Packaging lines that fill cartons and stack them on pallets need a machine to lift full layers or boxes from a conveyor and set them down, shift after shift. At each station the pick and place points lie in one upright plane. The load must stay level throughout. We need a palletizing robot arm on its own floor pedestal, sold from a catalogue to line builders and packing plants, who bolt it down, plug it in and fit their own gripper.

Stations are tight: the controls must stand within the robot's floor area, and guards run close on both sides. The air carries carton dust and some spray. If power fails, the arm must hold its load. Reset and maintenance are done by plant fitters.

The maker is a medium-sized machine builder. It prints, cuts, bends, welds, mills, turns, grinds and paints in house, and buys castings, forgings, mouldings, extrusions, gears and electronics from regular suppliers.

| Need | Target or limit |
|---|---|
| Volume | 150 a year |
| Payload | 140 kg |
| Reach from pedestal centre to tool axis | 2,400 mm |
| Tool face height, 1,500 mm out | 500 to 2,200 mm |
| Speed of driven arm joints | 104 degrees/s |
| Repeatability | 0.2 mm |
| Floor area, controls included | 1,200 x 1,200 mm |
| Width between guards, at work | 1,500 mm |
| Free height | 3,400 mm |
| Mass, controls included | 1,200 kg |
| Supply | three-phase 380 V, 7.5 kVA |
| Surroundings | IP54, 0 to 45 °C |
| Tool face | ISO 9409-1-125-6-M10 |
| Services at the tool | air by 10 mm tube, 24 V signals |

**Design reasoning**

**Two movements, and a tool that stays level**

All points lie in one plane, so two driven axes are enough. The tool's attitude never changes, so it needs no motor.

A column with a sliding beam would also do this, but its long guides would need covers against carton dust. Sealed pivots are easier to protect, so I choose a jointed arm.

With a drive at each joint, a second motor and reducer of about 73 kg would hang at the elbow. The lower arm would also have to take the forearm's own torque, up to 1,750 N m. Even without the drive link, that takes the shoulder's static torque from 2,820 to over 5,000 N m, more than my drive can sustain. Both drives therefore sit at the shoulder. One turns the lower arm. The other turns a 380 mm crank, which tilts the forearm through a link. Two more parallelograms, joined by a bell crank at the elbow, keep the flange level.

**Lengths from the reach**

The shoulder is 260 mm ahead of the pedestal's centre and 1,450 mm up. The lower arm is 950 mm long and the forearm 1,000 mm. The tool axis is 280 mm ahead of the wrist. With the arm 79° forward and the forearm 11° down, reach is 260 + 932 + 982 + 280 = 2,454 mm.

At 1,500 mm out, the tool face travels from about 360 to 2,570 mm. At 2,400 mm it has only about 950 to 1,730 mm; whether that is enough is a question for the buyer. The highest point, the wrist's horn with the forearm 20° up, is at about 3,020 mm.

**What the shoulder must hold**

About 260 kg, payload included, hangs on the elbow. At 85° forward this gives 260 × 9.81 × 0.95 × sin 85° = 2,410 N m. The lower arm's estimated 97 kg adds 410 N m, for 2,820 N m in all.

A 22 N m servo motor through a 171:1 cycloidal reducer at 82% gives 3,085 N m. At 104°/s the motor turns at 2,964 rpm, under its 3,000 limit. Its torque is rated at 2,000 rpm, so full torque is continuous only to 70°/s; above that it lasts for one move. The drive limits peaks to 7,800 N m, just under the reducer's 7,840.

The forearm axis needs less: (140 + 18) × 9.81 × 1.0 = 1,550 N m, and I allow 200 for the forearm and top link. It gets the same size of drive, so one spare motor serves both.

A counterweight at 0.8 m would weigh 2,820 / (9.81 × 0.8) = 360 kg and break the mass limit. I leave it out. Each motor's 35 N m brake holds 35 × 171 = 5,985 N m, twice the need.

**Hanging arm and crank between two cheeks**

The reducers face each other in a cast bracket, with no shaft joining them. Each one's main bearings carry its arm alone. At full reach the elbow is open to 158°, and the drive link's lever is 380 × sin 158° = 142 mm, so the link carries 1,750 / 0.142 = 12.3 kN. With 3.5 kN of weight, acting 0.19 m from the bearings, the tilting moment is at most about 3.0 kN m. The levelling links, further to the side, add at most 1.5 here. The reducer is rated for 7.06. At the forearm drive's 7,800 N m peak in this pose, the link alone would carry 55 kN and tilt it with 55 × 0.19 = 10.5 kN m, so the controller limits the link's force to 20 kN. At full reach that still allows 20 × 142 = 2,840 N m, and the tilting moment stays at (20 + 3.5) × 0.19 + 1.5 = 6.0 kN m. With the elbow folded to 27° the lever is only 172 mm, which allows 3,440 N m.

The crank is screwed on from inside, through the empty near cheek. The arm then takes its place, so its reducer has a through-bolt carrier and nine M16 bolts driven from outside.

**Iron below, aluminium beyond the elbow**

At 150 a year, sand castings suit these hollow, branching shapes; sand cores form the hollows, and only fits, faces and holes are machined. Bracket, lower arm, crank, bell crank and the two lower links are ductile iron.

The forearm is A356 aluminium, about 26 kg. In iron, with the same walls, it would weigh some 43 kg more and add 400 N m at the shoulder, past the 3,085 limit. Top link and wrist are A356 too.

The drive link is a 72 x 44 mm I-section, bowed 88 mm away from the arm. At 12.3 kN the bow bends it with 1,080 N m, about 50 MPa with the direct pull, or 80 at the controller's 20 kN.

**Keeping the levelling loops off dead centre**

Payload and wrist turn the wrist with about 430 N m. The horn's pin is 428 mm from the wrist at 31.5°, so with the forearm 20° up the top link's lever is 428 × sin 11.5° = 85 mm and its pull 5 kN. At 31.5° the lever would vanish, so a buffer stops the crank at 22°. The lower loop is weakest with the arm 45° back: its lever is 82 mm and its force 5.2 kN.

**Pivots without play**

Play in any loop shows at the tool. Every passive pivot has two taper roller bearings, clamped on a steel spacer that is ground to its own hub for 0.03 mm of preload. The elbow can be regreased and has relief valves; the others are packed for life.

**A pedestal that is the cabinet**

A separate cabinet would not fit the floor area, so the controls go inside the pedestal. It is welded from 80 x 160 x 6 mm posts and 80 mm square rails, with 20 mm plates above and below. Both drives at peak turn the bracket with 15.6 kN m. The inertia of the swinging arm also pushes at the shoulder, 1.45 m up, with about 7,800 / 0.95 = 8.2 kN, which adds 11.9 kN m at the floor. Over posts 692 mm apart, the two make about 20 kN up or down at each.

The welded top is not flat enough for the bracket, and the frame is too large for our mill. A separate steel ring is faced instead, and bedded on the top in 1 mm of steel-filled epoxy.

The 100 m³/h filter fan removes about 320 W for a 10 K rise. Braking makes an estimated 600 W, so the resistor sits outside, on the back.

**Stopping**

A stop ramps the drives down and closes the brakes; after 0.6 s a safety relay cuts torque, contactors and brake supply. The polyurethane buffers absorb an overrun at 30°/s, not at full speed. Each drive therefore watches its own encoder and trips if the arm nears a limit too fast.

Someone pinned by the arm can't wait for a crane. The rear end of each motor's shaft therefore has a 10 mm hexagon socket, under a screw plug that the same key opens, and a ratchet turns the motor there against its closed brake. Lifting the loaded arm at its worst takes 35 + 2,820 / (171 × 0.82) = 55 N m, or 140 N on a 400 mm handle, and five turns move it by about 10°. The ratchet, not in the model yet, is to come with the robot and hang at the station's gate; between motor and guard it has 100 mm. A brake that was turned this way is tested before the robot runs again.

**Leads through moving joints**

Motor leads pass the cheeks in split glands and plug in at a plate between them. Tool air and signals are clamped on the shoulder axis, run inside the lower arm, wrap round the elbow's hub in a braided sleeve and follow the forearm to a bracket on the wrist. A bow below the first clamp gives slack as the arm leans.

**Assembly and service**

The frame is clamped up round its panels, welded and painted, and the ring is bedded. Then come bracket, far reducer, crank, lower arm, near reducer and motors. Forearm, bell crank, links and wrist follow, with their bearings already fitted. The control panel goes in through the door. A 16 mm pin through each cheek finds that axis's zero.

**Check against the brief**

- Volume, 150 a year: met by sand castings, cut plate and tube.
- Payload at reach: full reach is 2,454 mm. Statically the worst pose takes 2,820 of 3,085 N m, but the 9% margin is thin and rests on estimated masses, so it isn't shown until the sum is redone with final weights; motor heating is to be tested.
- Tool height at 1,500 mm: met, about 360 to 2,570 mm.
- Speed: motors and reducers allow 104°/s, but not continuously at full torque. Under the supply cap it is not met with both axes lifting the full load at once, which takes (2,820 + 1,750) N m × 1.815 rad/s / 0.82 = 10.1 kW: the cap leaves 104 × 7.5 / 10.1 = 77°/s at best. For one axis alone it is still to be checked. The miss stays open: the buyer has yet to say whether 77°/s will do or a larger supply can be laid.
- Level load: met in geometry, as the levelling links match arm and forearm, 950 and 1,000 mm between pins. Tilt from tolerances and bending must still be calculated.
- Repeatability: to be tested.
- Floor area: met, 1,084 x 1,060 mm.
- Width: met, 1,300 mm over the motors. The door needs more room when opened: it reaches 1,010 mm from the centre, past a guard at 750, so the guard must open there too, which the buyer hasn't agreed yet.
- Height: met, about 3,020 mm.
- Mass: met, 1,090 kg.
- Supply: met by a limit, at the cost of speed. Both axes flat out would take 2 × 4.6 = 9.2 kW at rated power alone, so the controller caps the whole robot's draw at 7.5 kVA and slows both axes together. The draw over a cycle is to be tested; what the cap costs in cycle time has to be worked out.
- IP54 and 45 °C: to be tested. The fan's 10 K makes 55 °C in the cabinet; its heat losses and the drives' rating there have to be worked out first.
- Holding without power: met, twice the static torque.
- Tool face and services: met, with six M10 on a 125 mm circle, 10 mm air tube and a 12-pole signal socket.
- Shift after shift: no life is shown; reducers, bearings and castings need a sum over the working cycle.
- Reset and maintenance: a pin finds each zero, but changing a 28 kg motor is to be tried with fitters.

Three weak spots remain. With the elbow nearly straight or fully folded, the forearm drive's peak torque would overload the reducers' main bearings, so the controller limits it there. A sudden brake stop in these poses escapes that limit: up to 5,985 / 0.142 = 42 kN in the link tilts them with (42 + 3.5) × 0.19 + 1.5 = 10.1 kN m, over the rated 7.06. Before release the forearm's motor needs a weaker brake, and with it a spare of its own, or the reducer's maker must allow such stops; they are also to be tested. No single position of the lower arm frees the forearm's whole range, so the controller keeps the elbow between 27° and 158°. And releasing a brake with the drives off means taking the arm on a crane first, because nothing balances it; only the slow way, by ratchet at the motors, does without one.

design.py (build123d, millimetres) builds the pieces and their assembly, and ends with product, the parts list, where each made piece names the folder of its shop programs. Its other words: bodies: what moves as one, the first standing still; joins: how the copies of a body hold; joints: a tree, each at 0 in the pose drawn; after: joints that move first; holds_by: the pair that keeps a setting, or hand, or load; loops: pins that close a linkage; couples: gears, screws, belts and cables; cables: drawn only; order: each copy with the way it comes from, and how far; show: about six seconds of the product at work; stands: false if it is held, hung or bolted down; mounted: what a wall, door or bench holds; carries: the load of its use; yearly: how many are made in a year; spec: the ratings, loads, sizes and flows of such a product; drives: what moves each axis; tools: tool points with their payload; unit: two parts of one bought reducer or screw. Part 1 of 4:

FILE: design.py
"""Two-axis parallelogram packing robot, 140 kg at 2400 mm, on a pedestal that is also its control cabinet."""
import math
from collections import namedtuple
from functools import cache

from build123d import *


# The arm's pieces are drawn as seen from the door side: X forward, Y up, Z toward that ("near") side, Z = 0 the arm's middle plane.

Round = namedtuple("Round", "x y r")

# ---- axes
SHOULDER = (260, 1450)  # ahead of the pedestal's middle, above the floor
ARM, FOREARM, CRANK = 950, 1000, 380  # between pins
LUG = (-256, 140)  # lower levelling pin, from the shoulder
HORN = (365, 224)  # top link's pin, from the wrist
TOOL = (280, -174)  # flange face, from the wrist
RATIO = 171
DRAFT = 1.2
FIT = 0.02  # play of a pilot or a sliding seat, off the shaft
PILOT_FIT = 0.06  # the same on the large pilots, H7/g6
TIGHT_BORE = 0.02  # grip of a bearing's outer ring, N7; the inner rings slide on, g6, and are clamped
SEAL_GRIP = 0.2  # of a rubber rim in its bore, and of a lip on its shaft
LEAD_IN = 0.8

# ---- pivots: two taper roller bearings back to back against circlips in a plain bore; the nut clamps both inner rings on a spacer
Pivot = namedtuple("Pivot", "shaft bore wide seat seal clip groove nut washer tab spacer")  # seat: under the seal's lip; groove, nut and washer: diameter, width
SMALL = Pivot(40, 80, 19.75, 50, 8, 2.5, (83.5, 2.65), (58, 9), (62, 1.25), 6, 48)  # 30208, DIN 472 80, KM 8, MB 8
LARGE = Pivot(55, 100, 22.75, 70, 10, 3, (103.5, 3.15), (75, 11), (81, 1.5), 8, 64)  # 30211, DIN 472 100, KM 11, MB 11
KEYWAY, SHAFT_TIP = (3.5, 20, 3), 1.5  # depth, length and corners of the slot for the washer's tab; what stands out of the nut
# from the data sheets: inner and outer ring's width, their corner radii, roller, rollers, raceway's and rollers' angle, apex, roller's distance from it
TAPERS = {SMALL: (18, 16, 1.5, 1.5, 9.4, 17, 13.856, 11.992, -131.026, 144.387), LARGE: (21, 18, 2, 1.5, 10.6, 20, 14.931, 13.149, -154.252, 170.338)}
CIRCLIPS = {SMALL: (8.5, 7, 3, 10), LARGE: (9.2, 8.4, 3.5, 12)}  # lugs, width, plier holes, gap
SEAL_GAP = 2  # between a seal and its bearing
HUB = 72  # a hub with a small pivot, sealed at both ends
CAPPED_HUB = 76
EYE, EYE_GAP = 38, 3  # the plain eye that holds an overhung pin
FORK = (40, 70)  # a fork's inner and outer faces, from the middle
NUT_ROOM = (76, 53)  # counterbore in a fork's near lug: diameter, floor
PIN_FLANGE, PIN_CIRCLE = (80, 10), 66
LEVEL_FACE = -241  # far faces of the two hubs of the lower levelling loop
TOP_HUB, HORN_FACE = -160, -121  # far faces of the top link's hub and of the horn's
ELBOW_HUB, PRONG, ELBOW_BOSS, FAR_PRONG = 83, 86, 160, -118
PRONG_RING, PRONG_RELIEF = 186, 3  # the raised ring on each prong's inner face
NIPPLE_AT, NIPPLE_HOLE = (-16, -20, 80), (8, 35)  # greases the elbow: angle, side, radius; depth of its thread and its hole
RELIEFS_AT = [(-120, side * 69.5, 79) for side in (1, -1)]  # old grease leaves by a valve between each bearing and its seal; the other pivots are packed for life
ELBOW_HEAD, ELBOW_PROUD = (86, 10), 0.3  # the shaft's head stands proud of its recess, so that the cap clamps it
ELBOW_CAP, ELBOW_CAP_CIRCLE = (160, 15), 140
BELL_HUB = (-121, -252)
BELL_SPREAD = 97  # over the bell crank's two bearings
WRIST_COVER, WRIST_COVER_CIRCLE, COVER_NOTCH = (112, 10), 92, 14  # the screws' seats are open to the rim

# ---- shoulder drives, from the middle plane outward
OUTPUT_FACE, OUTPUT_R, OUTPUT_PILOT, OUTPUT_CIRCLE, OUTPUT_SEAT = 122, 136, (130, 5), 200, 92
BOLT_CIRCLE, BOLT_STEP, BOLT_SEAT, BOLT_THREAD = 184, 16, 90, 33  # the near reducer is bolted to the arm from outside, through its carrier
POSTS = (30, 150, 270)  # of the carrier, between its crankshafts
OUTPUT_DOWEL, OUTPUT_PIN = (0, 95), ((12, 12), (8, 12))  # a diamond pin clocks arm or crank on the carrier: its head and shank
CASE_DOWEL, CASE_DOWEL_HOLE = (0, -152), 8.5  # lines up the screw holes of case and adapter in the cheek
OUTPUT_RINGS = (222, 150)  # O-rings of the near and the far carrier: outside the through bolts, inside the blind ones
ZERO_PIN = ((-170, -80), 16)  # a pin through the near cheek finds the arm's zero, through the far one the crank's
CHEEK, CHEEK_R, CHEEK_FOOT = (155, 240), 194, 125
CASE_PILOT, CASE_FLANGE, CASE_D, CASE_CIRCLE = 284, (185, 218), 325, 304
ADAPTER_D, ADAPTER_FACE, ADAPTER_BOSS, MOTOR_FACE = 340, 250, (270, 275), 305
ADAPTER_ROOM = (240, 256)  # round the spur gears
ADAPTER_SEAT, CASE_THREAD = 247, 21  # under the ring of screws; depth of their threads in the cheek
GREASE_HOLES = [(0, 111), (0, -111)]  # fill and drain
MOTOR, MOTOR_PILOT, MOTOR_CIRCLE, MOTOR_FLANGE = 180, 114.3, 200, 20  # 180 frame
MOTOR_LENGTHS = (215, 300, 345)  # ends of the body, the brake cover and the encoder cap
MOTOR_SHAFT = (35, 50)  # ordered short, for the input gear
HAND_END, HAND_KEY = (18, 328), (10, 12)  # the shaft's rear end, where a hexagon key turns the axis against its closed brake: diameter, end; socket, its depth
HAND_PLUG = (20, 25, 4)  # over it, sunk in the encoder cap: thread, collar, recess
POWER_SOCKET, ENCODER_SOCKET = (240, -104), (322, -70)  # along the motor, and below its axis
ENCODER_TURN = 30  # the encoder's plug looks past the power plug
INPUT_SEAL = (60, 80, 8)
GLAND_AT, GLAND_FACE, GLAND_SPOT = (-17, -310), 226, 63
GLAND_HOLE, GLAND_WALL, GLAND_THREAD = 41, 12, (40, 19)  # a base plug passes the hole beside the other lead; a lock nut holds the gland

# ---- shoulder bracket, from the shoulder axis
BASE_FOOT, BASE_TOP, BASE_RING, FLOOR = -445, -398, -382, -348
HEEL_TOE, HEEL_R = -246, 30  # the cheeks' backs run out into the base
BASE_HOLLOW, BASE_ROOF = 360, -402  # a dry room over the cabinet, closed all round
BASE_CIRCLE, BASE_THREAD = 400, 32  # eight M20 from below
BASE_DOWELS, PIN_HEAD, PIN_SHANK = [(-200, 0), (200, 0)], (16, 18), (12, 16)  # a round and a diamond locating pin
BASE_LUGS, BASE_LUG_AT, BASE_LUG_FACE = (-131, 101), -417, 262  # for lifting brackets
BASE_BOSS, BASE_BOSS_TOP, BOSS_CAP, BOSS_CIRCLE = (-152, 126), -322, 10, 96
FRONT_BOSS, TAB_HOLES = (256, 70), [(-220, -210), (-199, -210)]
DRAIN_HOLES = [(x, k * y) for x, y in ((278, 66), (302, 66), (278, 114)) for k in (-1, 1)]  # of the trough, ahead of the base
# No spindle reaches down between the cheeks, so the connector plate's collar stays as cast, under a thick gasket, and is drilled from below.
COLLAR_AT, COLLAR, COLLAR_OPENING, COLLAR_TOP = (196, 0), (140, 196), (80, 128), -330  # raised out of the trough
COLLAR_HOLES, COLLAR_SEAT = (112, 168), -363  # four screws stand up through it, each locked by a nut that is also the plate's stop
CONNECTOR_PLATE, PLATE_GASKET, SOCKET_PITCH = 4, (8, 5.2), (44, 46)  # the gasket free, and squeezed to the nuts' height
BASE_EARTH, EARTH_SPOT = ((0, 0), BASE_ROOF - 4), 26
CRANK_STOP = ((-179, -228), 104)  # seat and slope of the buffer that the crank meets at J3 = +22, before the wrist's loop is at dead centre (+31.5)
CRANK_BUFFER, J3_STOP, CRANK_RELIEF = 196, -121, (215, 247)  # at the other end a buffer on the crank's back meets a pad of the far cheek; room for it: radius, angle

# ---- lower arm
ARM_SIDE, ARM_WALL, ARM_PARTING, ARM_FOOT = 112, 10, 92, 74
STOP_LUG = (12, 220, 172)
# The buffers take an overrun at 30 deg/s and less (75 J, and 290 J of the arm's weight), not one at full speed. Beside the controller, each drive watches its own encoder:
# from 20 degrees before a limit it trips above a speed that falls to 30 deg/s there, and the brake alone stops the loaded arm from full speed within these 20 degrees.
BUFFER, BUFFER_BASE, BUFFER_HOLES = (56, 38, 36), 14, 32  # on arm and crank: polyurethane on a steel base, which takes the screws
BUFFER_R, BUFFER_ANGLES, BUFFER_GAP = 172, (71, 94), 0.5  # the gap is to the wedge that backs them
BUMPER_SEAT = 4  # under the screws' heads, which the blow doesn't reach
Bumper = namedtuple("Bumper", "long wide high holes")
ELBOW_BUFFER, STOP_BUFFER = Bumper(38, 38, 28, 20), Bumper(100, 60, 45, 60)
SCOOP_SLOPE, SCOOP_BUFFER = 27.5, (119, 629)
SCOOP_BACK, TAIL_STOP = -22, ((-33, 713), 161)  # the buffer there lies flat on the forearm, and stops the elbow from opening to its dead centre
LEDGES = {1: (-31, 156), -1: (-41, 215)}  # where each cheek thickens
J2_STOPS, LEDGE_PAD = (-87, 47), (145, 188, 30)  # pads of the near cheek meet the buffers face on: from and to radius, thickness
FOOT_POCKET, HOSE_CLAMP = ARM_FOOT + 2, (36, 30, 27, 20)  # the clamp holds the tool's leads on the shoulder axis: size, between its holes
RIDGE_CLAMP, RIDGE_SLOT = ((-22, 812), 60), (32, 64, 16)  # a second one leads them round the elbow's hub: seat and slope; their way out of the arm: size, place

# ---- forearm
FOREARM_WALL, PANEL_DEPTH, FOREARM_FLOOR = 9, 8, -1
FOREARM_HALF = (62, 77)  # along the beam, at the elbow
TAIL_FACE = 76
WINDOW = (512, 55, 118, 48)
BLOCK_AT, BLOCK, BLOCK_FACE, BLOCK_HOLES = (80, 108), (54, 48, 42), 80, 38
BLOCK_WAY = (28, 36)  # a slot under the block, which passes the plug of its made-up lead beside the wrist's lead
HOSE_HOLE = (850, 12, 32)  # in the far side
ANVILS = [(-290, -185, 27), (300, 380, 21)]  # the floor is thick where the elbow's buffers strike: from, to, height
TIE_SPAN, ARM_TIE, FOREARM_TIE, FLOOR_TIES = 24, (50, 580), (720, 44), (190, 220)  # cable ties through the far walls, and through the floor ahead of the elbow
FLOOR_SLOT = (94, 64, -129)  # the leads come in behind the hub, clear of its edges: size, place
HORN_RELIEFS = [(Round(608, 208, 120), -38), (Round(880, 117, 70), -28)]  # in the far top edge, for the horn's hub and root when J3's buffer is squeezed: arc, floor

# ---- links: bow, width, thickness, ribs from the middle, rib width, pocket's end from the middle
Link = namedtuple("Link", "length bow width thick ribs rib end")
DRIVE_LINK = Link(ARM, 88, 72, 44, (-139, 139), 40, 392)
LEVEL_LINK = Link(ARM, 116, 58, 34, (-160, 160), 42, 405)
TOP_LINK = Link(FOREARM, 0, 48, 32, (-229, 0, 229), 39, 432)

# ---- wrist
BOWL_R, BOWL_WALL, BOWL_RIM, BOWL_UNDER, BOWL_FLOOR = 121, 14, -4, -92, -74
SKIRT_D, SKIRT_END = 198, -149
FLANGE_CIRCLE, FLANGE_RIM = 178, 11
FLANGE_PILOT = 156
TOOL_FACE, TOOL_CIRCLE, TOOL_PILOT = 160, 125, 80  # ISO 9409-1-125-6-M10
SERVICE_PAD, SERVICE_SCREWS = 106, [(186, -4), (186, -58)]
SERVICE_LEG, SERVICE_OUT, SERVICE_LEVELS = 206, 146, (28, -31)  # so far out that the air plug passes the spare pad
BOWL_HOSE_HOLE, BOWL_GLAND = (176, -44), -100  # a gland in the far wall, and its face
SPARE_PAD, SPARE_HOLES = 125, [(TOOL[0], -30), (TOOL[0], -60)]

# ---- pedestal
HEIGHT, TOP, PLATE = 1000, 800, 20
# The pedestal is too large for the mill: the robot's seat is a ring that is faced by itself, and bedded on the welded top in steel-filled epoxy.
SEAT, SEAT_RING, BEDDING = SHOULDER[1] + BASE_FOOT - HEIGHT, (456, 350, 300, 6), 1  # its inner rim stays high, against water
CABLE_HOLE = (100, 70)  # ahead of the pedestal's middle, diameter
POST, POST_AT = (80, 160, 6), (346, 315)  # wall
RAIL, RAIL_LEVELS = (80, 5), (262, 940)  # wall
FOOT, FOOT_AT = (340, 350), (372, 355)
FOOT_HOLES = [(-135, 135), (0, 135), (135, 135), (135, 0), (135, -135)]
GUSSET, GUSSET_TOP = 15, 26
GUSSETS = {"Door gusset": (122, 212, 324), "Side gusset": (140, 243, 284)}  # foot, height, place along the post
RIB, RIB_AT = (60, 20), 130  # under the top plate
OPEN_X, OPEN_Y = 2 * POST_AT[0] - POST[0], 2 * POST_AT[1] - POST[1]
OPEN_Z, OPEN_MIDDLE = RAIL_LEVELS[1] - RAIL_LEVELS[0] - RAIL[0], sum(RAIL_LEVELS) / 2
FACE_X, FACE_Y = POST_AT[0] + POST[0] / 2, POST_AT[1] + POST[1] / 2
SHEET, PAN_DEPTH, DOOR_GAP = 2, 20, 3
OPENINGS = {"Door": (OPEN_X, OPEN_Z), "Back panel": (OPEN_X, OPEN_Z), "Fan panel": (OPEN_Y, OPEN_Z), "Switch panel": (OPEN_Y, OPEN_Z), "Floor pan": (OPEN_X, 2 * (FACE_Y - RAIL[0]))}
PANS = {name: tuple(size - 2 * DOOR_GAP * (name == "Door") for size in opening) for name, opening in OPENINGS.items()}
DOOR_STOP, DOOR_STOP_AT, GASKET = (23, 3), 24, (15, 6)
HINGE_AT, HINGE_LEVELS, HINGE, HINGE_HOLES = (OPEN_X / 2 - DOOR_GAP / 2, -FACE_Y - 7), (378, 815), (60, 62, 6), (18.5, 18)
LOCK_AT, LOCK = (-265, 645), (34, 140, 7)
VENT, VENT_HOLE, FAN_AT = 160, 133, (-100, 426)
OUTLET_AT, ISOLATOR_AT, STOP_AT, MAINS_AT, AIR_AT = (-100, 770), (120, 640), (120, 800), (120, 400), (20, 400)  # on the hidden side
SOCKETS_AT = GATE_AT, PENDANT_AT = (-60, 400), (-140, 400)
MODE_AT, RELEASES_AT = (40, 640), [(-40, 640), (-120, 640)]
RESISTOR, RESISTOR_AT, RESISTOR_HOLES, RESISTOR_LEAD = (480, 130, 100), (0, 520), (440, 150), -200  # outside, on the back panel

# ---- controls
PANEL, PANEL_Y, PANEL_SCREWS, BAR = (540, 500, 6), 297, ((-250, -85, 85, 250), 230), (40, 10)
BOXES = {"Servo drive": ((100, 240, 200), [(-195, 668), (-80, 668)]), "Motion controller": ((60, 180, 140), [(20, 690)]),
         "Mains filter": ((56, 180, 90), [(105, 690)]), "Battery box": ((40, 30, 26), [(215, 545)])}
DIN_RAIL, DIN_AT = 370, (-60, 440)
MODULES = {"Circuit breaker": ((54, 86, 70), [-200]), "Contactor": ((45, 78, 90), [-145, -95]), "Safety relay": ((45, 100, 114), [-45]),
           "Power supply": ((60, 124, 114), [12]), "Terminal row": ((60, 56, 46), [76])}
BOARD, BOARD_AT, BOARD_HOLES, BOARD_LIFT, BOARD_TERMINALS = (100, 70, 1.6), (180, 440), (90, 60), 8, 29
EARTH_AT, DOOR_EARTH, FRAME_EARTH, POST_EARTH = (135, 545), (250, 500), (190, 460), (-310, 500)
LEADS_UP = (12, 8, 7, 8, 12, 10)  # through the top plate: far power, far encoder, tool signals, near encoder, near power, tool air

UP = (Align.CENTER, Align.CENTER, Align.MIN)


# ================================================================ sketches and features

def outline(*nodes):
    """A face through nodes, anticlockwise: a corner (x, y) or (x, y, radius), or a Round that the outline runs about (r < 0: hollow)."""
    count, runs, edges = len(nodes), [], []
    wrap = [n.r if isinstance(n, Round) else 0 for n in nodes]
    for k in range(count):
        a, b, ra, rb = Vector(*nodes[k][:2]), Vector(*nodes[(k + 1) % count][:2]), wrap[k], wrap[(k + 1) % count]
        way = (b - a).normalized().rotate(Axis.Z, math.degrees(math.asin((ra - rb) / (b - a).length)))
        out = way.rotate(Axis.Z, -90)
        runs.append([a + out * ra, b + out * rb, way])
    for k, node in enumerate(nodes):
        if not wrap[k] and len(node) > 2:
            back = node[2] * math.tan(math.radians(runs[k - 1][2].get_angle(runs[k][2])) / 2)
            runs[k - 1][1] -= runs[k - 1][2] * back
            runs[k][0] += runs[k][2] * back
    for before, run in zip(runs[-1:] + runs, runs):
        if (before[1] - run[0]).length > 1e-6:
            edges.append(Edge.make_tangent_arc(before[1], before[2], run[0]))
        assert (run[1] - run[0]).dot(run[2]) > 0, f"the radii overlap at {run[0]}"
        edges.append(Edge.make_line(run[0], run[1]))
    return Face(Wire(edges))


def disc(r, at=(0, 0)):
    return Face(Wire.make_circle(r, Plane(origin=at)))


def tile(wide, high, r, at=(0, 0), turn=0):
    corners = [(x * wide / 2, y * high / 2, r) for x, y in ((1, -1), (1, 1), (-1, 1), (-1, -1))]
    return outline(*corners).moved(Location(at, turn))


def grown(face, by):
    bigger = Face(face.outer_wire().offset_2d(by))
    return bigger if bigger.normal_at().Z > 0 else -bigger


def pad(face, z0, z1, edge=0, draft=DRAFT):
    """A drafted prism, full size at z0; edge rounds its far end."""
    solid = Solid.extrude(face, (0, 0, abs(z1 - z0)))
    solid = solid.draft([f for f in solid.faces() if abs(f.normal_at().Z) < 0.5], Plane.XY, draft)
    if edge:
        solid = solid.fillet(edge, solid.edges().group_by(Axis.Z)[-1])
    return (solid if z1 > z0 else solid.mirror(Plane.XY)).translate((0, 0, z0))


def slab(face, low, parting, high, edge=0, draft=DRAFT):
    """Drafted both ways from a parting."""
    return pad(face, parting, high, edge, draft).fuse(pad(face, parting, low, edge, draft))


def prism(face, z0, z1, edge=0):
    solid = Solid.extrude(face, (0, 0, z1 - z0)).translate((0, 0, z0))
    return solid.fillet(edge, solid.edges().group_by(Axis.Z)[0] + solid.edges().group_by(Axis.Z)[-1]) if edge else solid


def upright(face, y0, y1):
    """A plan, drawn in X and Z, raised along Y."""
    return Solid.extrude(Plane.XZ.from_local_coords(face), (0, y1 - y0, 0)).translate((0, y0, 0))


def lengthwise(face):
    """A front view, drawn in Y and Z, run through along X."""
    return Solid.extrude(Plane.YZ.from_local_coords(face), (1200, 0, 0)).translate((-600, 0, 0))


def mirrored_plan(*half):
    """A plan from its near half, given from the front backward."""
    return outline(*half, *((n[0], -n[1], *n[2:]) for n in reversed(half)))


def polar(r, angle, at=(0, 0)):
    return at[0] + r * math.cos(math.radians(angle)), at[1] + r * math.sin(math.radians(angle))


def ring(d, count, first=0, at=(0, 0)):
    return [polar(d / 2, first + 360 * k / count, at) for k in range(count)]


def rod(d, z0, z1, at=(0, 0), plane=Plane.XY):
    return Solid.make_cylinder(d / 2, abs(z1 - z0), Plane(origin=(*at, min(z0, z1)))).moved(plane.location)


def block(x0, x1, y0, y1, z0, z1):
    return Solid.make_box(abs(x1 - x0), abs(y1 - y0), abs(z1 - z0), Plane(origin=(min(x0, x1), min(y0, y1), min(z0, z1))))


def turned(*profile, at=(0, 0), plane=Plane.XY):
    """A solid of revolution about Z from (diameter, z) points."""
    points = [Vector(d / 2, 0, z) for d, z in profile]
    return Solid.revolve(Face(Wire.make_polygon(points)), 360, Axis.Z).translate((*at, 0)).moved(plane.location)


def cut(*tools):
    add(list(tools), mode=Mode.SUBTRACT)


def holes(points, d, z0, z1, plane=Plane.XY):
    cut(*(rod(d, z0, z1, p, plane) for p in points))


COARSE = {3: 0.5, 4: 0.7, 5: 0.8, 6: 1.0, 8: 1.25, 10: 1.5, 12: 1.75, 16: 2.0, 20: 2.5}


def blind(points, d, face, depth, plane=Plane.XY, tapped=True):
    """Blind holes from the face at z = face; a negative depth runs toward -Z. A tapped one is drilled two pitches deeper."""
    way = math.copysign(1, depth)
    core, more = (d - COARSE[d], 2 * COARSE[d]) if tapped else (d - 0.2, 0.6)
    end = face + depth + way * more
    cut(*(turned((0, face - way), (d, face - way), (d, face + depth), (core, face + depth), (core, end), (0, end + way * 0.3 * core), at=p, plane=plane) for p in points))


def bored(points, d, z0, z1, mouths=(True, True), plane=Plane.XY):
    """Bores from z0 to z1, with a lead-in at each mouth."""
    way = math.copysign(LEAD_IN, z1 - z0)
    first = [(0, z0 - way), (d + 4 * LEAD_IN, z0 - way), (d, z0 + way)] if mouths[0] else [(0, z0), (d, z0)]
    last = [(d, z1 - way), (d + 4 * LEAD_IN, z1 + way), (0, z1 + way)] if mouths[1] else [(d, z1), (0, z1)]
    cut(*(turned(*first, *last, at=p, plane=plane) for p in points))


def clip_grooves(pivot, face, way, spread=None):
    """Middles of the two circlip grooves of a hub whose sealed face is at z = face, and which lies from there toward way."""
    start = pivot.seal + SEAL_GAP
    end = start + (spread or HUB - 2 * start)
    inner = pivot.wide + pivot.clip - pivot.groove[1] / 2
    return [face + way * (start + inner), face + way * (end - inner)]


def pivot_bore(at, pivot, face, other, spread=None, mouths=(True, True)):
    bored([at], pivot.bore - TIGHT_BORE, face, other, mouths)
    d, wide = pivot.groove
    cut(*(rod(d, z - wide / 2, z + wide / 2, at) for z in clip_grooves(pivot, face, math.copysign(1, other - face), spread)))


def pin_screws(at=(0, 0)):
    return ring(PIN_CIRCLE, 4, 45, at)


def pin_eye(at, far, near):
    """The seat of a pin, and the threads for its flange on the far face."""
    bored([at], SMALL.seat, far, near)
    blind(pin_screws(at), 6, far, 14)


def fork_bores(at, near):
    bored([at], SMALL.seat, -FORK[1], NUT_ROOM[1])
    bored([at], NUT_ROOM[0], near, NUT_ROOM[1], (True, False))
    blind(pin_screws(at), 6, -FORK[1], 14)


def output_pad(way, stock):
    """The face and pilot that a reducer's carrier is screwed to."""
    d, face, end = OUTPUT_PILOT[0] - PILOT_FIT, way * OUTPUT_FACE, way * (OUTPUT_FACE + OUTPUT_PILOT[1])
    pilot = pad(disc(d / 2 + stock), face, end + way * stock) if stock else turned((0, face), (d, face), (d, end - way * LEAD_IN), (d - 2 * LEAD_IN, end), (0, end))
    add([pad(disc(OUTPUT_R), face - way * 12, face + way * stock), pilot])


def output_screws():
    return ring(OUTPUT_CIRCLE, 12, 15)


def output_bolts():
    return [polar(BOLT_CIRCLE / 2, post + k * BOLT_STEP) for post in POSTS for k in (-1, 0, 1)]


def case_screws():
    return ring(CASE_CIRCLE, 16, 11.25)


def motor_screws():
    return ring(MOTOR_CIRCLE, 4, 45)


def base_screws():
    return ring(BASE_CIRCLE, 8, 22.5)


def boss_screws(at=(0, 0)):
    return ring(BOSS_CIRCLE, 4, 45, at)


def collar_screws(at=(0, 0)):
    return [(at[0] + x * COLLAR_HOLES[0] / 2, at[1] + y * COLLAR_HOLES[1] / 2) for x in (-1, 1) for y in (-1, 1)]


def collar_opening(at=(0, 0)):
    return tile(*COLLAR_OPENING, 12, at)


def stop_plane(at, slope):
    """On a buffer's seat, looking out."""
    return Plane(origin=(*at, 0), x_dir=(0, 0, 1), z_dir=polar(1, slope))


def bumper_screws(bumper):
    return ring(bumper.holes, 2)


def buffer_places(turns=(0, 0, 0)):
    """The arm's two buffers and the crank's, between base and block, looking the way they strike; turns: of their link, for each."""
    places = []
    for angle, turn, way, face in zip((*BUFFER_ANGLES, CRANK_BUFFER), turns, (-1, 1, -1), (ARM_SIDE, ARM_SIDE, CRANK_BACK)):
        a, out = angle + turn, math.copysign(1, face)
        places.append(Location(Plane(origin=(*polar(BUFFER_R, a), face + out * BUFFER[1] / 2), x_dir=polar(-way * out, a), z_dir=polar(way, a + 90))))
    return places


def buffer_screws(places):
    return [tuple((place * Pos(x * BUFFER_HOLES / 2, 0, -BUFFER_BASE / 2)).position)[:2] for place in places for x in (-1, 1)]


def buffer_wedge(*corners):
    """It takes a buffer's blow, so that the screws only keep it in place; corners: a buffer's place, along its base, behind it."""
    return outline(*((*tuple((place * Pos(x, 0, -BUFFER_BASE - BUFFER_GAP - behind)).position)[:2], 4) for place, x, behind in corners))


def arrow_plaque(length, wide, at, turn):
    a, b = length / 2, wide / 2
    return outline((a, 0, 5), (a - b, b, 8), (b - a, b, 8), (-a, 0, 5), (b - a, -b, 8), (a - b, -b, 8)).moved(Location(at, turn))


# ================================================================ castings: skin (with stock on its machined faces), cores, piece

def rims(solid, flank=lambda normal: 0.01 < abs(normal.Z) < 0.04):
    """The edges round the drafted flank of a casting."""
    sides = {e for f in solid.faces() if flank(f.normal_at()) for e in f.edges()}
    return [e for f in solid.faces() if not flank(f.normal_at()) for e in f.edges() if e in sides]


def base_plane(y):
    """A level plane of the bracket with the pedestal's own x and y, looking up."""
    return Plane(origin=(-SHOULDER[0], y, 0), x_dir=(1, 0, 0), z_dir=(0, 1, 0))


def base_plan():
    return mirrored_plan((256, 40, 60), (140, 236, 30), (-172, 236, 30), (-264, 60, 80)).translate((-SHOULDER[0], 0, 0))


def cheek_outline():
    return outline((-216, -396, 20), (112, -396, 90), Round(0, 0, CHEEK_R), (-216, -130, 300))


@cache
def bracket_gap():
    """The room between the cheeks, with the reliefs and pockets of their inner faces."""
    with BuildPart() as gap:
        add(lengthwise(outline((FLOOR, -CHEEK_FOOT, 50), (230, -CHEEK_FOOT), (230, CHEEK_FOOT), (FLOOR, CHEEK_FOOT, 50))))
        add(block(-260, 230, -400, 230, -200, 200), mode=Mode.INTERSECT)
        for side, (front, rear) in LEDGES.items():
            relief = outline(polar(290, front), (290, 225), (-290, 225), polar(290, rear), (0, 0))
            add([prism(relief, 0, side * CHEEK[0]), rod(320, 0, side * CHEEK[0])])
            upper = outline((-194, -259, 14), (116, -259, 14), (142, -140, 14), Round(0, 0, -180), (-150, -108, 11), (-194, -108, 11))
            lower = outline((-194, -346, 14), (92, -346, 30), (112, -273, 14), (-194, -273, 14))
            add([pad(pocket, side * 90, side * (GLAND_FACE - GLAND_WALL), edge=edge) for pocket, edge in ((upper, 8), (lower, 5))])
        r, end = CRANK_RELIEF
        add(prism(outline((0, 0), polar(r, CRANK_BUFFER), polar(r + 8, end - 20), polar(r, end)), 0, -CHEEK[0]))
    return gap.part


@cache
def bracket_skin(stock=0):
    middle = -SHOULDER[0]
    with BuildPart() as bracket:
        add(slab(cheek_outline(), -CHEEK[1], 0, CHEEK[1], edge=14, draft=1.1))
        cut(bracket_gap())
        fillet([e for e in rims(bracket.part, lambda normal: 0.015 < abs(normal.Z) < 0.02) if round(abs(e.center().Z)) in (*range(CHEEK_FOOT + 1), CHEEK[0])], 6)
        for side in (1, -1):
            pocket = outline((-178, -352, 30), (72, -352, 60), (108, -198, 22), Round(0, 0, -196), (-178, -122, 14))
            cut(pad(pocket, side * (CHEEK[1] + 2), side * (GLAND_FACE + 2), edge=6, draft=10))
        # lug of the levelling link, on the far cheek
        add(slab(outline(Round(*LUG, 51), (-186, 20, 120), (-186, -90, 10), (-150, -90, 10), (-70, 172, 10)), LEVEL_FACE + 10, -172, -165, edge=5))
        add(slab(disc(50, LUG), LEVEL_FACE - stock, -172, -CHEEK[0]))
        cut(pad(outline((-212, 58, 10), (-92, 160, 8), (-197, 171, 10)), -250, -192, edge=4, draft=2))
        # what stops the axes: pads for the buffers of arm and crank, a post for the one that the crank meets
        for place, way in zip(buffer_places((*J2_STOPS, J3_STOP)), (1, -1, -1)):
            inner, outer = (way * (r - BUFFER_R) for r in LEDGE_PAD[:2])
            add(block(inner, outer, 4 - BUFFER[1] / 2, BUFFER[1], BUFFER[2], BUFFER[2] + LEDGE_PAD[2]).moved(place))
        with BuildPart() as post:
            (x, y), half = CRANK_STOP[0], STOP_BUFFER.long / 2 + 6
            add(lengthwise(outline((FLOOR - 4, -32), (FLOOR + 20, -20, 30), (y - 64, -20, 30), (y - 28, -half, 10), (y + 30, -half), (y + 30, half), (y - 28, half, 10), (y - 64, 20, 30), (FLOOR + 20, 20, 30), (FLOOR - 4, 32))))
            add(prism(outline((x - 34, FLOOR - 4), (x + 34, FLOOR - 4), (*polar(35, CRANK_STOP[1] - 90, (x, y)), 3), (*polar(35, CRANK_STOP[1] + 90, (x, y)), 3)), -half, half), mode=Mode.INTERSECT)
        add([post.part, prism(tile(*COLLAR, 14, COLLAR_AT), 0, COLLAR_TOP - FLOOR + 4).moved(base_plane(FLOOR - 4).location)])
        # base: slab, step, capped boss, lifting lugs
        with BuildPart() as base:
            add(upright(base_plan(), BASE_FOOT - 20, 0))
            add(slab(outline((-600, -480), (100, -480), (100, BASE_TOP), (-600, BASE_TOP)), -300, 0, 300, draft=1.1), mode=Mode.INTERSECT)
            fillet(rims(base.part, lambda normal: normal.Y > 0.9), 5)
        with BuildPart() as step:
            add(rod(424, 0, 40, plane=base_plane(BASE_TOP - 15)))
            add(slab(outline((-600, -480), (100, -480), (100, BASE_RING), (-600, BASE_RING)), -300, 0, 300, draft=1.1), mode=Mode.INTERSECT)
            fillet(rims(step.part, lambda normal: normal.Y > 0.9), 5)
        heel = [(-186, BASE_RING + 4), (-186, FLOOR - 2), (-214, FLOOR - 2), (-220, BASE_RING, HEEL_R), (HEEL_TOE, BASE_TOP - 2)]
        under_cheeks = upright(base_plan(), BASE_TOP - 20, 0) & slab(outline((HEEL_TOE, -480), (100, -480), (100, BASE_RING + 4), *heel), -300, 0, 300, draft=1.1)
        add([base.part, step.part, under_cheeks, rod(BASE_BOSS[1], 0, BASE_BOSS_TOP + stock - BASE_TOP, (BASE_BOSS[0], 0), base_plane(BASE_TOP))])
        add(rod(FRONT_BOSS[1], 0, 68, (FRONT_BOSS[0], 0), base_plane(BASE_FOOT - 15)))
        for side in (1, -1):
            for x in BASE_LUGS:
                add(pad(tile(64, 48, 6, (middle + x, BASE_LUG_AT)), side * 100, side * BASE_LUG_FACE, draft=1.1))
        add(pad(tile(88, 20, 6, (middle - 190, BASE_TOP - 16)), 60, 232, edge=4, draft=1.1))  # tab
        under = outline((-700, -520), (200, -520), (200, BASE_FOOT - stock), (-700, BASE_FOOT - stock))
        cut(prism(under, -300, 300))
    return bracket.part


def bracket_cores():
    seats = [turned((0, s * 140), (CASE_PILOT - 8, s * 140), (CASE_PILOT - 8, s * (CASE_FLANGE[0] + 4)), (ADAPTER_D - 6, s * (CASE_FLANGE[0] + 4)), (ADAPTER_D - 6, s * 280), (0, s * 280)) for s in (1, -1)]
    with BuildPart() as hollow:
        add(rod(BASE_HOLLOW, BASE_FOOT - BASE_ROOF - 40, 0, plane=base_plane(BASE_ROOF)))
        fillet(hollow.edges().sort_by(Axis.Y)[-1], 12)
        vault = upright(mirrored_plan((-26, 36, 40), (-132, 214, 16), (-170, 214, 16), (-196, 130, 60)), BASE_ROOF - 2, FLOOR - 18)  # under the cheeks, and clear of their heels
        add([vault.fillet(8, vault.edges().group_by(Axis.Y)[0] + vault.edges().group_by(Axis.Y)[-1]), rod(BASE_HOLLOW, -28, 12, plane=base_plane(BASE_ROOF)) & block(-196, 0, -500, 0, -200, 200)])
        add(prism(collar_opening(COLLAR_AT), 2, COLLAR_TOP - BASE_ROOF + 20).moved(base_plane(BASE_ROOF).location))
        add(rod(54, -10, BASE_BOSS_TOP - BASE_ROOF - 14, (BASE_BOSS[0], 0), base_plane(BASE_ROOF)))
        cut(rod(24, -2, 8, BASE_EARTH[0], base_plane(BASE_EARTH[1])))
    return [hollow.part, *seats]


def make_shoulder_bracket():
    with BuildPart() as bracket:
        add(bracket_skin())
        for core in bracket_cores():
            cut(core)
        for side in (1, -1):
            holes([(0, 0)], ADAPTER_D + 2, side * CASE_FLANGE[0], side * 250)
            bored([(0, 0)], CASE_PILOT, side * CASE_FLANGE[0], side * 140, (True, False))
            blind(case_screws(), 12, side * CASE_FLANGE[0], -side * CASE_THREAD)
            blind([CASE_DOWEL], 8, side * CASE_FLANGE[0], -side * 13, tapped=False)
            holes([GLAND_AT], GLAND_SPOT, side * GLAND_FACE, side * 250)
            holes([GLAND_AT], GLAND_HOLE, side * 200, side * 250)
            blind([(x - SHOULDER[0], BASE_LUG_AT) for x in BASE_LUGS], 16, side * BASE_LUG_FACE, -side * 28)
        pivot_bore(LUG, SMALL, LEVEL_FACE, -140, mouths=(True, False))
        blind(base_screws(), 20, 0, BASE_THREAD, base_plane(BASE_FOOT))
        holes(DRAIN_HOLES + TAB_HOLES, 6.6, 5, FLOOR - BASE_FOOT + 10, base_plane(BASE_FOOT))
        holes(ZERO_PIN[:1], ZERO_PIN[1], -250, 250)
        blind(BASE_DOWELS, PIN_HEAD[0], 0, 22, base_plane(BASE_FOOT), tapped=False)
        blind(boss_screws((BASE_BOSS[0], 0)), 6, 0, -14, base_plane(BASE_BOSS_TOP))
        holes(collar_screws(COLLAR_AT), 6.6, 0, COLLAR_TOP - COLLAR_SEAT, base_plane(COLLAR_SEAT))
        holes(collar_screws(COLLAR_AT), 11, -40, 0, base_plane(COLLAR_SEAT))
        blind(bumper_screws(STOP_BUFFER), 6, 0, -14, stop_plane(*CRANK_STOP))
        holes(BASE_EARTH[:1], EARTH_SPOT, -4, 0, base_plane(BASE_EARTH[1]))
        blind(BASE_EARTH[:1], 6, 0, 10, base_plane(BASE_EARTH[1]))
    return bracket.part


def arm_outline():
    return outline(Round(0, 0, 152), (153, 560, 1500), Round(0, ARM, 88), (-58, 430, 2500), (-58, 146, 70))


def arm_front():
    return outline((-220, ARM_FOOT), (92, ARM_FOOT, 60), (99, -44, 24), (290, -92, 500), (480, -ARM_SIDE, 1000), (1150, -ARM_SIDE), (1150, ARM_SIDE), (-220, ARM_SIDE))


def arm_scoop():
    """The gap of the fork; its floor lets the forearm fold in front and the tail behind."""
    (x, y), lean = SCOOP_BUFFER, math.tan(math.radians(SCOOP_SLOPE))
    return outline((x + 140 * lean, y - 140), (200, 1080), (-130, 1080), (-130, 400), (SCOOP_BACK, 510, 120), (SCOOP_BACK, y + 171, 22), (x - 171 * lean, y + 171, 40))


def scoop_plane():
    return stop_plane(SCOOP_BUFFER, SCOOP_SLOPE)


def elbow_buffers():
    return [(ELBOW_BUFFER, scoop_plane()), (STOP_BUFFER, stop_plane(*TAIL_STOP))]


def tie_holes(at, turn=0):
    return ring(TIE_SPAN, 2, turn, at)


@cache
def arm_skin(stock=0):
    elbow = (0, ARM)
    with BuildPart() as arm:
        add(slab(arm_outline(), -130, ARM_PARTING, 130))
        add(lengthwise(arm_front()), mode=Mode.INTERSECT)
        fillet(rims(arm.part, lambda normal: 0.01 < abs(normal.Z) < 0.04 and abs(normal.X) > 1e-6), 10)
        add(slab(outline(Round(*ZERO_PIN[0], 22), Round(0, 0, 80)), ARM_FOOT + 4, ARM_PARTING, ARM_SIDE - 2, edge=4))
        cut(pad(disc(126), -100, FOOT_POCKET, edge=6))
        output_pad(1, stock)
        add(pad(disc(76.5, elbow), ARM_SIDE - 2, ELBOW_BOSS + stock))
        add(pad(disc(62, elbow), 2 - ARM_SIDE, FAR_PRONG - stock))
        with BuildPart() as rib:
            add(pad(tile(26, 140, 8, (0, ARM - 120)), ARM_SIDE - 4, ELBOW_BOSS - 6, draft=6))
            add(lengthwise(outline((ARM - 176, ARM_SIDE - 3), (ARM - 60, ARM_SIDE - 3), (ARM - 60, ELBOW_BOSS - 8))), mode=Mode.INTERSECT)
        add(rib.part)
        add(pad(tile(54, 42, 6, (STOP_LUG[0], STOP_LUG[1] + 3)), ARM_SIDE - 2, ARM_SIDE + BUFFER[1] - 4, edge=3))
        add(pad(tile(49, 34, 6, STOP_LUG[:2]), ARM_SIDE - 2, STOP_LUG[2], edge=3))
        (front, rear, _), long = buffer_places(), BUFFER[0] / 2
        add(pad(buffer_wedge((front, 2 - long, 0), (front, long + 14, 0), (rear, -long - 14, 0), (rear, long - 2, 0)), ARM_SIDE - 2, ARM_SIDE + BUFFER[1], edge=3))
        plaque = arrow_plaque(130, 40, (43, 282), 0)
        add(pad(plaque, ARM_SIDE - 1, ARM_SIDE + 3, draft=10))
        cut(pad(grown(plaque, -5), ARM_SIDE + 4, ARM_SIDE + 0.5, draft=10))
    return arm.part


@cache
def arm_core():
    with BuildPart() as core:
        add(prism(grown(arm_outline(), -ARM_WALL - 3), -130, 130))
        add(lengthwise(outline((110, -34, 20), (292, -81, 500), (482, ARM_WALL - ARM_SIDE, 1000), (900, ARM_WALL - ARM_SIDE), (900, ARM_SIDE - ARM_WALL), (110, ARM_SIDE - ARM_WALL, 20))), mode=Mode.INTERSECT)
        cut(rod(284, -130, 130))
        cut(prism(grown(arm_scoop(), ARM_WALL + 2), -130, 130))
        cut(rod(70, -24, 0, plane=scoop_plane()))  # metal for the buffer's screws
        cut(block(-60, 6, TAIL_STOP[0][1] - 42, TAIL_STOP[0][1] + 38, -130, 130))  # a beam from wall to wall behind the rear buffer
        add(prism(arm_scoop(), -PRONG - PRONG_RELIEF, PRONG + PRONG_RELIEF, edge=10))
        cut(*(rod(PRONG_RING, side * PRONG, side * 130, (0, ARM)) for side in (1, -1)))
        cut(prism(tile(STOP_BUFFER.long + 12, STOP_BUFFER.wide + 6, 6), -30, 0).moved(stop_plane(*TAIL_STOP).location))  # its seat
        add(upright(tile(70, 70, 20, (20, 16)), 60, 170))  # cable way in at the foot
        add(upright(tile(*RIDGE_SLOT[:2], 15, (RIDGE_SLOT[2], 0)), 760, 830))  # and out at the ridge
        (x, y), slope = RIDGE_CLAMP
        cut(prism(outline(polar(25, slope - 90, (x, y)), (*polar(17, slope + 90, (x, y)), 2), (x - 24, y - 9, 6), (SCOOP_BACK + 2, y - 46), (x + 11, y - 28)), -20, 20))  # the clamp's seat
        add(prism(tile(90, 66, 26, (0, 96)), -40, 6).moved(scoop_plane().location * Rot(0, 0, 180)))  # hand hole
    return core.part


def make_lower_arm():
    elbow = (0, ARM)
    with BuildPart() as arm:
        add(arm_skin())
        cut(arm_core())
        blind(output_bolts(), 16, OUTPUT_FACE, -BOLT_THREAD)
        blind([OUTPUT_DOWEL], OUTPUT_PIN[0][0], OUTPUT_FACE, -14, tapped=False)
        holes(ZERO_PIN[:1], ZERO_PIN[1], ARM_FOOT, ARM_SIDE)
        blind([(0, 0)], 6, FOOT_POCKET, 14)  # hose clamps
        blind([(0, 0)], 6, 0, -12, stop_plane(*RIDGE_CLAMP))
        bored([elbow], LARGE.seat, FAR_PRONG, ELBOW_BOSS - ELBOW_HEAD[1])
        holes([elbow], ELBOW_HEAD[0] + 1, ELBOW_BOSS - ELBOW_HEAD[1], ELBOW_BOSS + 1)
        blind(ring(ELBOW_CAP_CIRCLE, 6, 30, elbow), 6, ELBOW_BOSS, -14)
        blind([STOP_LUG[:2]], 12, STOP_LUG[2], -20)  # for a transport lock
        blind(buffer_screws(buffer_places()[:2]), 6, ARM_SIDE, -14)
        for bumper, plane in elbow_buffers():
            blind(bumper_screws(bumper), 6, 0, -14, plane)
        holes(tie_holes(ARM_TIE), 6.6, -ARM_SIDE - 1, -PRONG)
    return arm.part


CRANK_RIM, CRANK_FLOOR, CRANK_PARTING, CRANK_FACE, CRANK_BACK = -62, -100, -66, 68, -112
CRANK_WEDGE = CRANK_BACK - BUFFER[1]  # top of the wedge behind its buffer
CRANK_NECK, CUP_FILLET, PAD_SLOPE = 50, 10, 8  # blends at the arm's root: into the rim, into the cup's floor, and up to the output pad
CLAMP_RING = (236, 8, 100)


@cache
def crank_skin(stock=0):
    pin = (-CRANK, 0)
    with BuildPart() as crank:
        add(slab(outline(Round(*pin, 62), (-300, -92, 120), (-60, -126, 10), (-110, 92, 10), (-170, -4, CRANK_NECK), (-220, 4, 150)), -130, CRANK_PARTING, 80))
        add(upright(outline((-460, -FORK[1] + 3), (-322, -FORK[1] + 3, 60), (-215, CRANK_BACK, 60), (0, CRANK_BACK), (0, CRANK_RIM - 0.5), (-162, CRANK_RIM - 0.5, 20), (-232, 65, 50), (-460, 65)), -200, 200), mode=Mode.INTERSECT)
        fillet([e for e in rims(crank.part) if e.center().Z > CRANK_PARTING + 1], 3)
        add(slab(disc(149), CRANK_BACK + 0.5, CRANK_PARTING, CRANK_RIM, edge=1.5))
        place, long = buffer_places()[2], BUFFER[0] / 2
        add(pad(buffer_wedge((place, -long - 2, 0), (place, -long - 2, 32), (place, long - 2, 32), (place, long - 2, 0)), CRANK_BACK + 2, CRANK_WEDGE, edge=3))
        output_pad(-1, stock)
        add(pad(disc(OUTPUT_R + PAD_SLOPE), CRANK_BACK + 2, 3 - OUTPUT_FACE, draft=45))
        add([pad(disc(52, pin), 60, CRANK_FACE + stock), pad(disc(48, pin), CRANK_PARTING + 2, -FORK[1] - stock)])
        cut(pad(disc(131), CRANK_RIM + 1, CRANK_FLOOR + 3, edge=CUP_FILLET))
    return crank.part


def crank_core():
    with BuildPart() as core:
        add(prism(outline((-470, -120), (-336, -120), (-306, -20, 60), (-236, 30, 60), (-236, 100), (-470, 100)), -FORK[0], FORK[0], edge=6))
        hollow = upright(outline((-345, -34, 10), (-306, -40, 40), (-196, -92, 12), (-180, -72, 12), (-240, 34, 12), (-345, 34, 10)), -74, -18)
        add(hollow.fillet(6, hollow.edges().group_by(Axis.Y)[0] + hollow.edges().group_by(Axis.Y)[-1]))
    return core.part


def make_crank():
    with BuildPart() as crank:
        add(crank_skin())
        cut(crank_core())
        holes([(0, 0)], CLAMP_RING[0] + 2, CRANK_FLOOR, CRANK_RIM)
        holes(output_screws(), 17.5, CRANK_FLOOR + 1, -OUTPUT_FACE - 1)
        blind([OUTPUT_DOWEL], OUTPUT_PIN[0][0], -OUTPUT_FACE, 14, tapped=False)
        blind(ZERO_PIN[:1], ZERO_PIN[1], CRANK_WEDGE, 20, tapped=False)
        blind(buffer_screws(buffer_places()[2:]), 6, CRANK_BACK, 14)
        fork_bores((-CRANK, 0), CRANK_FACE)
    return crank.part


def forearm_outline():
    return outline(Round(-CRANK, 0, 60), (-304, FOREARM_FLOOR, 24), (300, FOREARM_FLOOR, 2000), Round(FOREARM, 0, 57), (800, 79, 1500), (300, 158, 2000), (-176, 198, 230), (-290, 96, 150))


def forearm_plan(inset=0):
    slim, full = (h - inset for h in FOREARM_HALF)
    tail = FORK[1] - 4 - inset
    return mirrored_plan((1100, slim), (286, slim, 150), (196, full, 150), (-208, full, 100), (-268, tail, 100), (-480, tail))


def forearm_panel():
    return outline((286, 15, 48), (944, -31, 8), Round(FOREARM, 0, -62), (944, 49, 8), (800, 66, 1500), (286, 141, 48))


def forearm_window():
    x, y, wide, high = WINDOW
    return tile(wide, high, high / 2 - 0.5, (x, y), -5)


@cache
def forearm_skin(stock=0):
    tail, wrist = (-CRANK, 0), (FOREARM, 0)
    with BuildPart() as forearm:
        add(slab(forearm_outline(), -90, 0, 90))
        add(upright(forearm_plan(), -100, 250), mode=Mode.INTERSECT)
        fillet(rims(forearm.part, lambda normal: 0.01 < abs(normal.Z) < 0.04 and abs(normal.Y) > 1e-6), 8)
        add(slab(disc(80), -ELBOW_HUB - stock, 0, ELBOW_HUB + stock))
        for side in (1, -1):
            cut(pad(forearm_panel(), side * (FOREARM_HALF[0] + 1), side * (FOREARM_HALF[0] - PANEL_DEPTH), edge=3, draft=15))
            add(pad(grown(forearm_window(), 7), side * 50, side * (FOREARM_HALF[0] - 4), edge=1.5, draft=10))
        cut(*(pad(disc(arc.r + 1, arc[:2]), -FORK[1], floor, edge=4) for arc, floor in HORN_RELIEFS))
        add([pad(disc(52, tail), 60, TAIL_FACE + stock), pad(disc(48, tail), -60, -FORK[1] - stock)])
        add([pad(disc(53, wrist), 56, FORK[1] + stock), pad(disc(48, wrist), -50, -FORK[1] - stock)])
        add(pad(tile(BLOCK[0] + 6, BLOCK[1] + 6, 6, BLOCK_AT), 70, BLOCK_FACE + stock))
        plaque = arrow_plaque(98, 38, (153, 87), 90)
        add(pad(plaque, FOREARM_HALF[1] - 1, FOREARM_HALF[1] + 3, draft=10))
        cut(pad(grown(plaque, -5), FOREARM_HALF[1] + 4, FOREARM_HALF[1] + 0.5, draft=10))
    return forearm.part


@cache
def forearm_core():
    wall = FOREARM_WALL
    with BuildPart() as core:
        add(prism(grown(forearm_outline(), -wall - 2), -90, 90))
        add(upright(mirrored_plan((920, 45), (276, 45, 100), (190, FOREARM_HALF[1] - wall, 100), (-206, FOREARM_HALF[1] - wall, 60), (-262, 54, 20), (-275, 30), (-340, 30)), -100, 250), mode=Mode.INTERSECT)
        cut(prism(outline((886, -100), (930, -100), (930, 110), (772, 110), (886, 30)), -90, 90), rod(128, -90, 90), block(-400, -285, -100, 200, -90, 90))
        cut(*(rod(2 * (arc.r + wall + 1), -90, floor + wall, arc[:2]) for arc, floor in HORN_RELIEFS))
        cut(*(prism(outline((start - 20, -10), (end + 20, -10), (end, high, 20), (start, high, 20)), -90, 90) for start, end, high in ANVILS))
        add(prism(outline((-480, -90), (-262, -90), (-296, 30, 60), (-330, 110), (-480, 110)), -FORK[0], FORK[0], edge=6))
        add(prism(outline((915, -90), (1100, -90), (1100, 100), (812, 100), (915, 27, 30)), -FORK[0], FORK[0], edge=6))
        add(prism(forearm_window(), -100, 100))
        add(upright(tile(*FLOOR_SLOT[:2], 20, (FLOOR_SLOT[2], 0)), -50, 40))
    return core.part

def make_forearm():
    with BuildPart() as forearm:
        add(forearm_skin())
        cut(forearm_core())
        pivot_bore((0, 0), LARGE, ELBOW_HUB, -ELBOW_HUB, 2 * (ELBOW_HUB - LARGE.seal - SEAL_GAP))
        fork_bores((-CRANK, 0), TAIL_FACE)
        fork_bores((FOREARM, 0), FORK[1])
        blind(ring(WRIST_COVER_CIRCLE, 4, 45, (FOREARM, 0)), 6, FORK[1], -14)
        for plane in grease_planes():
            blind([(0, 0)], 6, 0, -NIPPLE_HOLE[0], plane)
            holes([(0, 0)], 5, -NIPPLE_HOLE[1], 0, plane)
        holes(block_screws(), 5, 60, BLOCK_FACE + 1)
        with BuildSketch(Plane.XY.offset(BLOCK_FACE)), Locations(BLOCK_AT):
            SlotOverall(BLOCK_WAY[1], BLOCK_WAY[0], rotation=90)
        extrude(amount=-20, mode=Mode.SUBTRACT)
        holes([HOSE_HOLE[:2]], HOSE_HOLE[2], -70, -30)
        holes(tie_holes(FOREARM_TIE, 90), 6.6, -ELBOW_HUB, -30)
        for plane in floor_tie_planes():
            holes(tie_holes((0, 0)), 6.6, -1, FOREARM_WALL + 4, plane)
    return forearm.part


def grease_planes():
    """Of the nipple and the two relief valves."""
    return [Plane(origin=(*polar(r, angle), z), x_dir=(0, 0, 1), z_dir=polar(1, angle)) for angle, z, r in (NIPPLE_AT, *RELIEFS_AT)]


def floor_tie_planes():
    return [stop_plane((x, FOREARM_FLOOR), 90) for x in FLOOR_TIES]


def block_screws():
    return [(BLOCK_AT[0] + x * BLOCK_HOLES / 2, BLOCK_AT[1]) for x in (-1, 1)]


def link_line(link, along, off=0):
    """A point on the bowed centre line, along its chord from the middle, and off to the outer side."""
    if not link.bow:
        return link.length / 2 + along, off
    r = (link.length ** 2 / 4 + link.bow ** 2) / (2 * link.bow)
    return polar(r + off, 90 - math.degrees(math.asin(along / r)), (link.length / 2, link.bow - r))


def link_band(link, start, end, wide):
    with BuildSketch() as band:
        with BuildLine():
            sides = [[link_line(link, along, off) for along in (start, (start + end) / 2, end)] for off in (wide / 2, -wide / 2)]
            for a, b, c in sides:
                ThreePointArc(a, b, c) if link.bow else Line(a, c)
            Line(sides[0][0], sides[1][0])
            Line(sides[0][2], sides[1][2])
        make_face()
    return band.face() if band.face().normal_at().Z > 0 else -band.face()


@cache
def link_skin(link, eyes, stock=0):
    """An I-beam with ribs between pockets; eyes: (radius, far face, near face) at each end."""
    ends, half = [(0, 0), (link.length, 0)], link.thick / 2
    with BuildSketch() as plan:
        add(link_band(link, -link.length / 2, link.length / 2, link.width))
        for at, eye in zip(ends, eyes):
            add(disc(eye[0] + 9, at))
        fillet([v for v in plan.vertices() if 5 < v.X < link.length - 5 and min(abs(v.Y), 1) > 0.5], 50)
    marks = [-link.end, *(r + s * link.rib / 2 for r in link.ribs for s in (-1, 1)), link.end]
    with BuildPart() as beam:
        add(slab(plan.face(), -half, 0, half, edge=4))
        for start, end in zip(marks[::2], marks[1::2]):
            pocket = link_band(link, start, end, link.width - 19)
            pocket = pocket.fillet_2d(8, pocket.vertices())
            cut(pad(pocket, half + 1, 5, edge=3, draft=5), pad(pocket, -half - 1, -5, edge=3, draft=5))
        for at, (r, far, near) in zip(ends, eyes):
            add([pad(disc(r, at), 0, near + stock), pad(disc(r, at), 0, far - stock)])
    return beam.part


DRIVE_EYES = ((52, -HUB / 2, HUB / 2),) * 2
LEVEL_EYES = ((43, -EYE / 2, EYE / 2),) * 2
TOP_MIDDLE = HORN_FACE - EYE_GAP - EYE / 2
TOP_EYES = ((51, TOP_HUB - TOP_MIDDLE, TOP_HUB + CAPPED_HUB - TOP_MIDDLE), LEVEL_EYES[0])


def make_drive_link():
    with BuildPart() as link:
        add(link_skin(DRIVE_LINK, DRIVE_EYES))
        for x in (0, ARM):
            pivot_bore((x, 0), SMALL, -HUB / 2, HUB / 2)
    return link.part


def make_levelling_link():
    with BuildPart() as link:
        add(link_skin(LEVEL_LINK, LEVEL_EYES))
        for x in (0, ARM):
            pin_eye((x, 0), -EYE / 2, EYE / 2)
    return link.part


def make_top_link():
    with BuildPart() as link:
        add(link_skin(TOP_LINK, TOP_EYES))
        pivot_bore((0, 0), SMALL, *TOP_EYES[0][1:])
        pin_eye((FOREARM, 0), -EYE / 2, EYE / 2)
    return link.part


BELL_EYE = (TOP_HUB - EYE_GAP - EYE, TOP_HUB - EYE_GAP)
BELL_PARTING = sum(BELL_EYE) / 2


@cache
def bell_crank_skin(stock=0):
    low, high = BELL_EYE[0] + 3, BELL_EYE[1] - 3
    with BuildPart() as bell:
        add(slab(outline(Round(0, 0, 80), (100, 22, 60), Round(*HORN, 54), (30, 140, 500), Round(*LUG, 55)), low, BELL_PARTING, high, edge=4))
        pocket = outline((-186, 104, 10), (-96, 44, 10), Round(0, 0, -96), (110, 50, 10), (290, 186, 8), (32, 124, 500), (-186, 156, 10))
        cut(pad(pocket, low - 1, BELL_PARTING - 3, edge=4, draft=5))
        add(pad(disc(84), BELL_PARTING, BELL_HUB[1] + 4, edge=4))
        for at, r, (far, near) in (((0, 0), 66, BELL_HUB[::-1]), (HORN, 45, BELL_EYE), (LUG, 52, (LEVEL_FACE, BELL_EYE[1]))):
            add([pad(disc(r, at), BELL_PARTING, near + stock), pad(disc(r, at), BELL_PARTING, far - stock)])
    return bell.part


def make_bell_crank():
    with BuildPart() as bell:
        add(bell_crank_skin())
        pivot_bore((0, 0), LARGE, *BELL_HUB, BELL_SPREAD)
        pivot_bore(LUG, SMALL, LEVEL_FACE, BELL_EYE[1])
        pin_eye(HORN, *BELL_EYE)
    return bell.part


def tool_plane(y):
    """A level plane of the wrist on the flange's axis, looking up."""
    return Plane(origin=(TOOL[0], y, 0), x_dir=(1, 0, 0), z_dir=(0, 1, 0))


def wrist_plan():
    tongue = HUB / 2 - 3
    return outline((-80, -tongue), (100, -tongue, 50), Round(TOOL[0], 0, BOWL_R), (100, tongue, 50), (-80, tongue))


def bowl_plan():
    return outline((112, -20, 16), Round(TOOL[0], 0, BOWL_R - BOWL_WALL), (112, 20, 16))


def horn_outline():
    return outline((64, -30), (430, -30), (430, 190), (322, HORN[1]), (241, 84, 270), (64, 44))


@cache
def wrist_skin(stock=0):
    with BuildPart() as wrist:
        add(slab(outline(Round(0, 0, 55), (135, BOWL_UNDER - 1, 150), (430, BOWL_UNDER - 1), (430, BOWL_RIM), (180, BOWL_RIM, 260), (55, 52, 60)), -130, 0, 130))
        add(upright(wrist_plan(), -200, 300), mode=Mode.INTERSECT)
        fillet(rims(wrist.part, lambda normal: abs(normal.Y) < 1e-6 and abs(normal.Z) > 0.05), 4)
        with BuildPart() as horn:  # the far wall of the bowl, drawn up to the top link's hub
            add([pad(horn_outline(), 0, -130), pad(tile(100, 100, 4, (380, 20)), 0, 70)])
            add(upright(wrist_plan(), -200, 300), mode=Mode.INTERSECT)
        add(horn.part)
        skirt = rod(SKIRT_D, -2 * stock, BOWL_UNDER + 10 - SKIRT_END, plane=tool_plane(SKIRT_END))
        add(skirt & slab(tile(300, 200, 1, (TOOL[0], SKIRT_END - 1.5 * stock + 100)), -110, 0, 110) if stock else skirt)
        add(slab(disc(49), -HUB / 2 - stock, 0, HUB / 2 + stock))
        add(slab(disc(57, HORN), HORN_FACE - stock, HORN_FACE + CAPPED_HUB - 4, HORN_FACE + CAPPED_HUB))
        add(pad(tile(38, 84, 6, (SERVICE_SCREWS[0][0] + 1, -34)), 60, SERVICE_PAD + stock))
        add(pad(tile(28, 54, 9, (TOOL[0], -45)), 100, SPARE_PAD + stock))
        add(pad(disc(26, BOWL_HOSE_HOLE), -55, BOWL_GLAND - stock))
    return wrist.part


@cache
def wrist_core():
    with BuildPart() as lip:
        add(prism(outline((100, 41), (248, 75, 280), (334, HORN[1]), (100, HORN[1])), -130, 0))
        add(upright(outline((112, 0), (112, -140), (350, -140), (350, -52)), 0, 300), mode=Mode.INTERSECT)
    with BuildPart() as core:
        add(upright(bowl_plan(), BOWL_FLOOR, 320))
        fillet(core.edges().group_by(Axis.Y)[0], 10)
        add(lengthwise(outline((BOWL_RIM, 80), (BOWL_RIM, -30, 90), (170, -56), (320, -56), (320, 80))) & block(300, 460, -20, 330, -60, 90))
        cut(lip.part & pad(horn_outline(), 0, -130), rod(114, HORN_FACE - 10, HORN_FACE + CAPPED_HUB, HORN))
        cut(lengthwise(outline((60, -110), (180, -110), (180, -48), (60, -92))) & block(336, 348, 0, 300, -130, 0))  # rib under the hub
        add(rod(FLANGE_PILOT - 8, -40, 100, plane=tool_plane(SKIRT_END)))
        add(prism(disc(13, BOWL_HOSE_HOLE), -150, -30))
        add(prism(outline((150, -2, 10), (256, -2, 8), (270, 92, 14)), -150, -40))  # window of the horn
    return core.part


def flange_screws():
    return ring(FLANGE_CIRCLE, 16, 11.25)
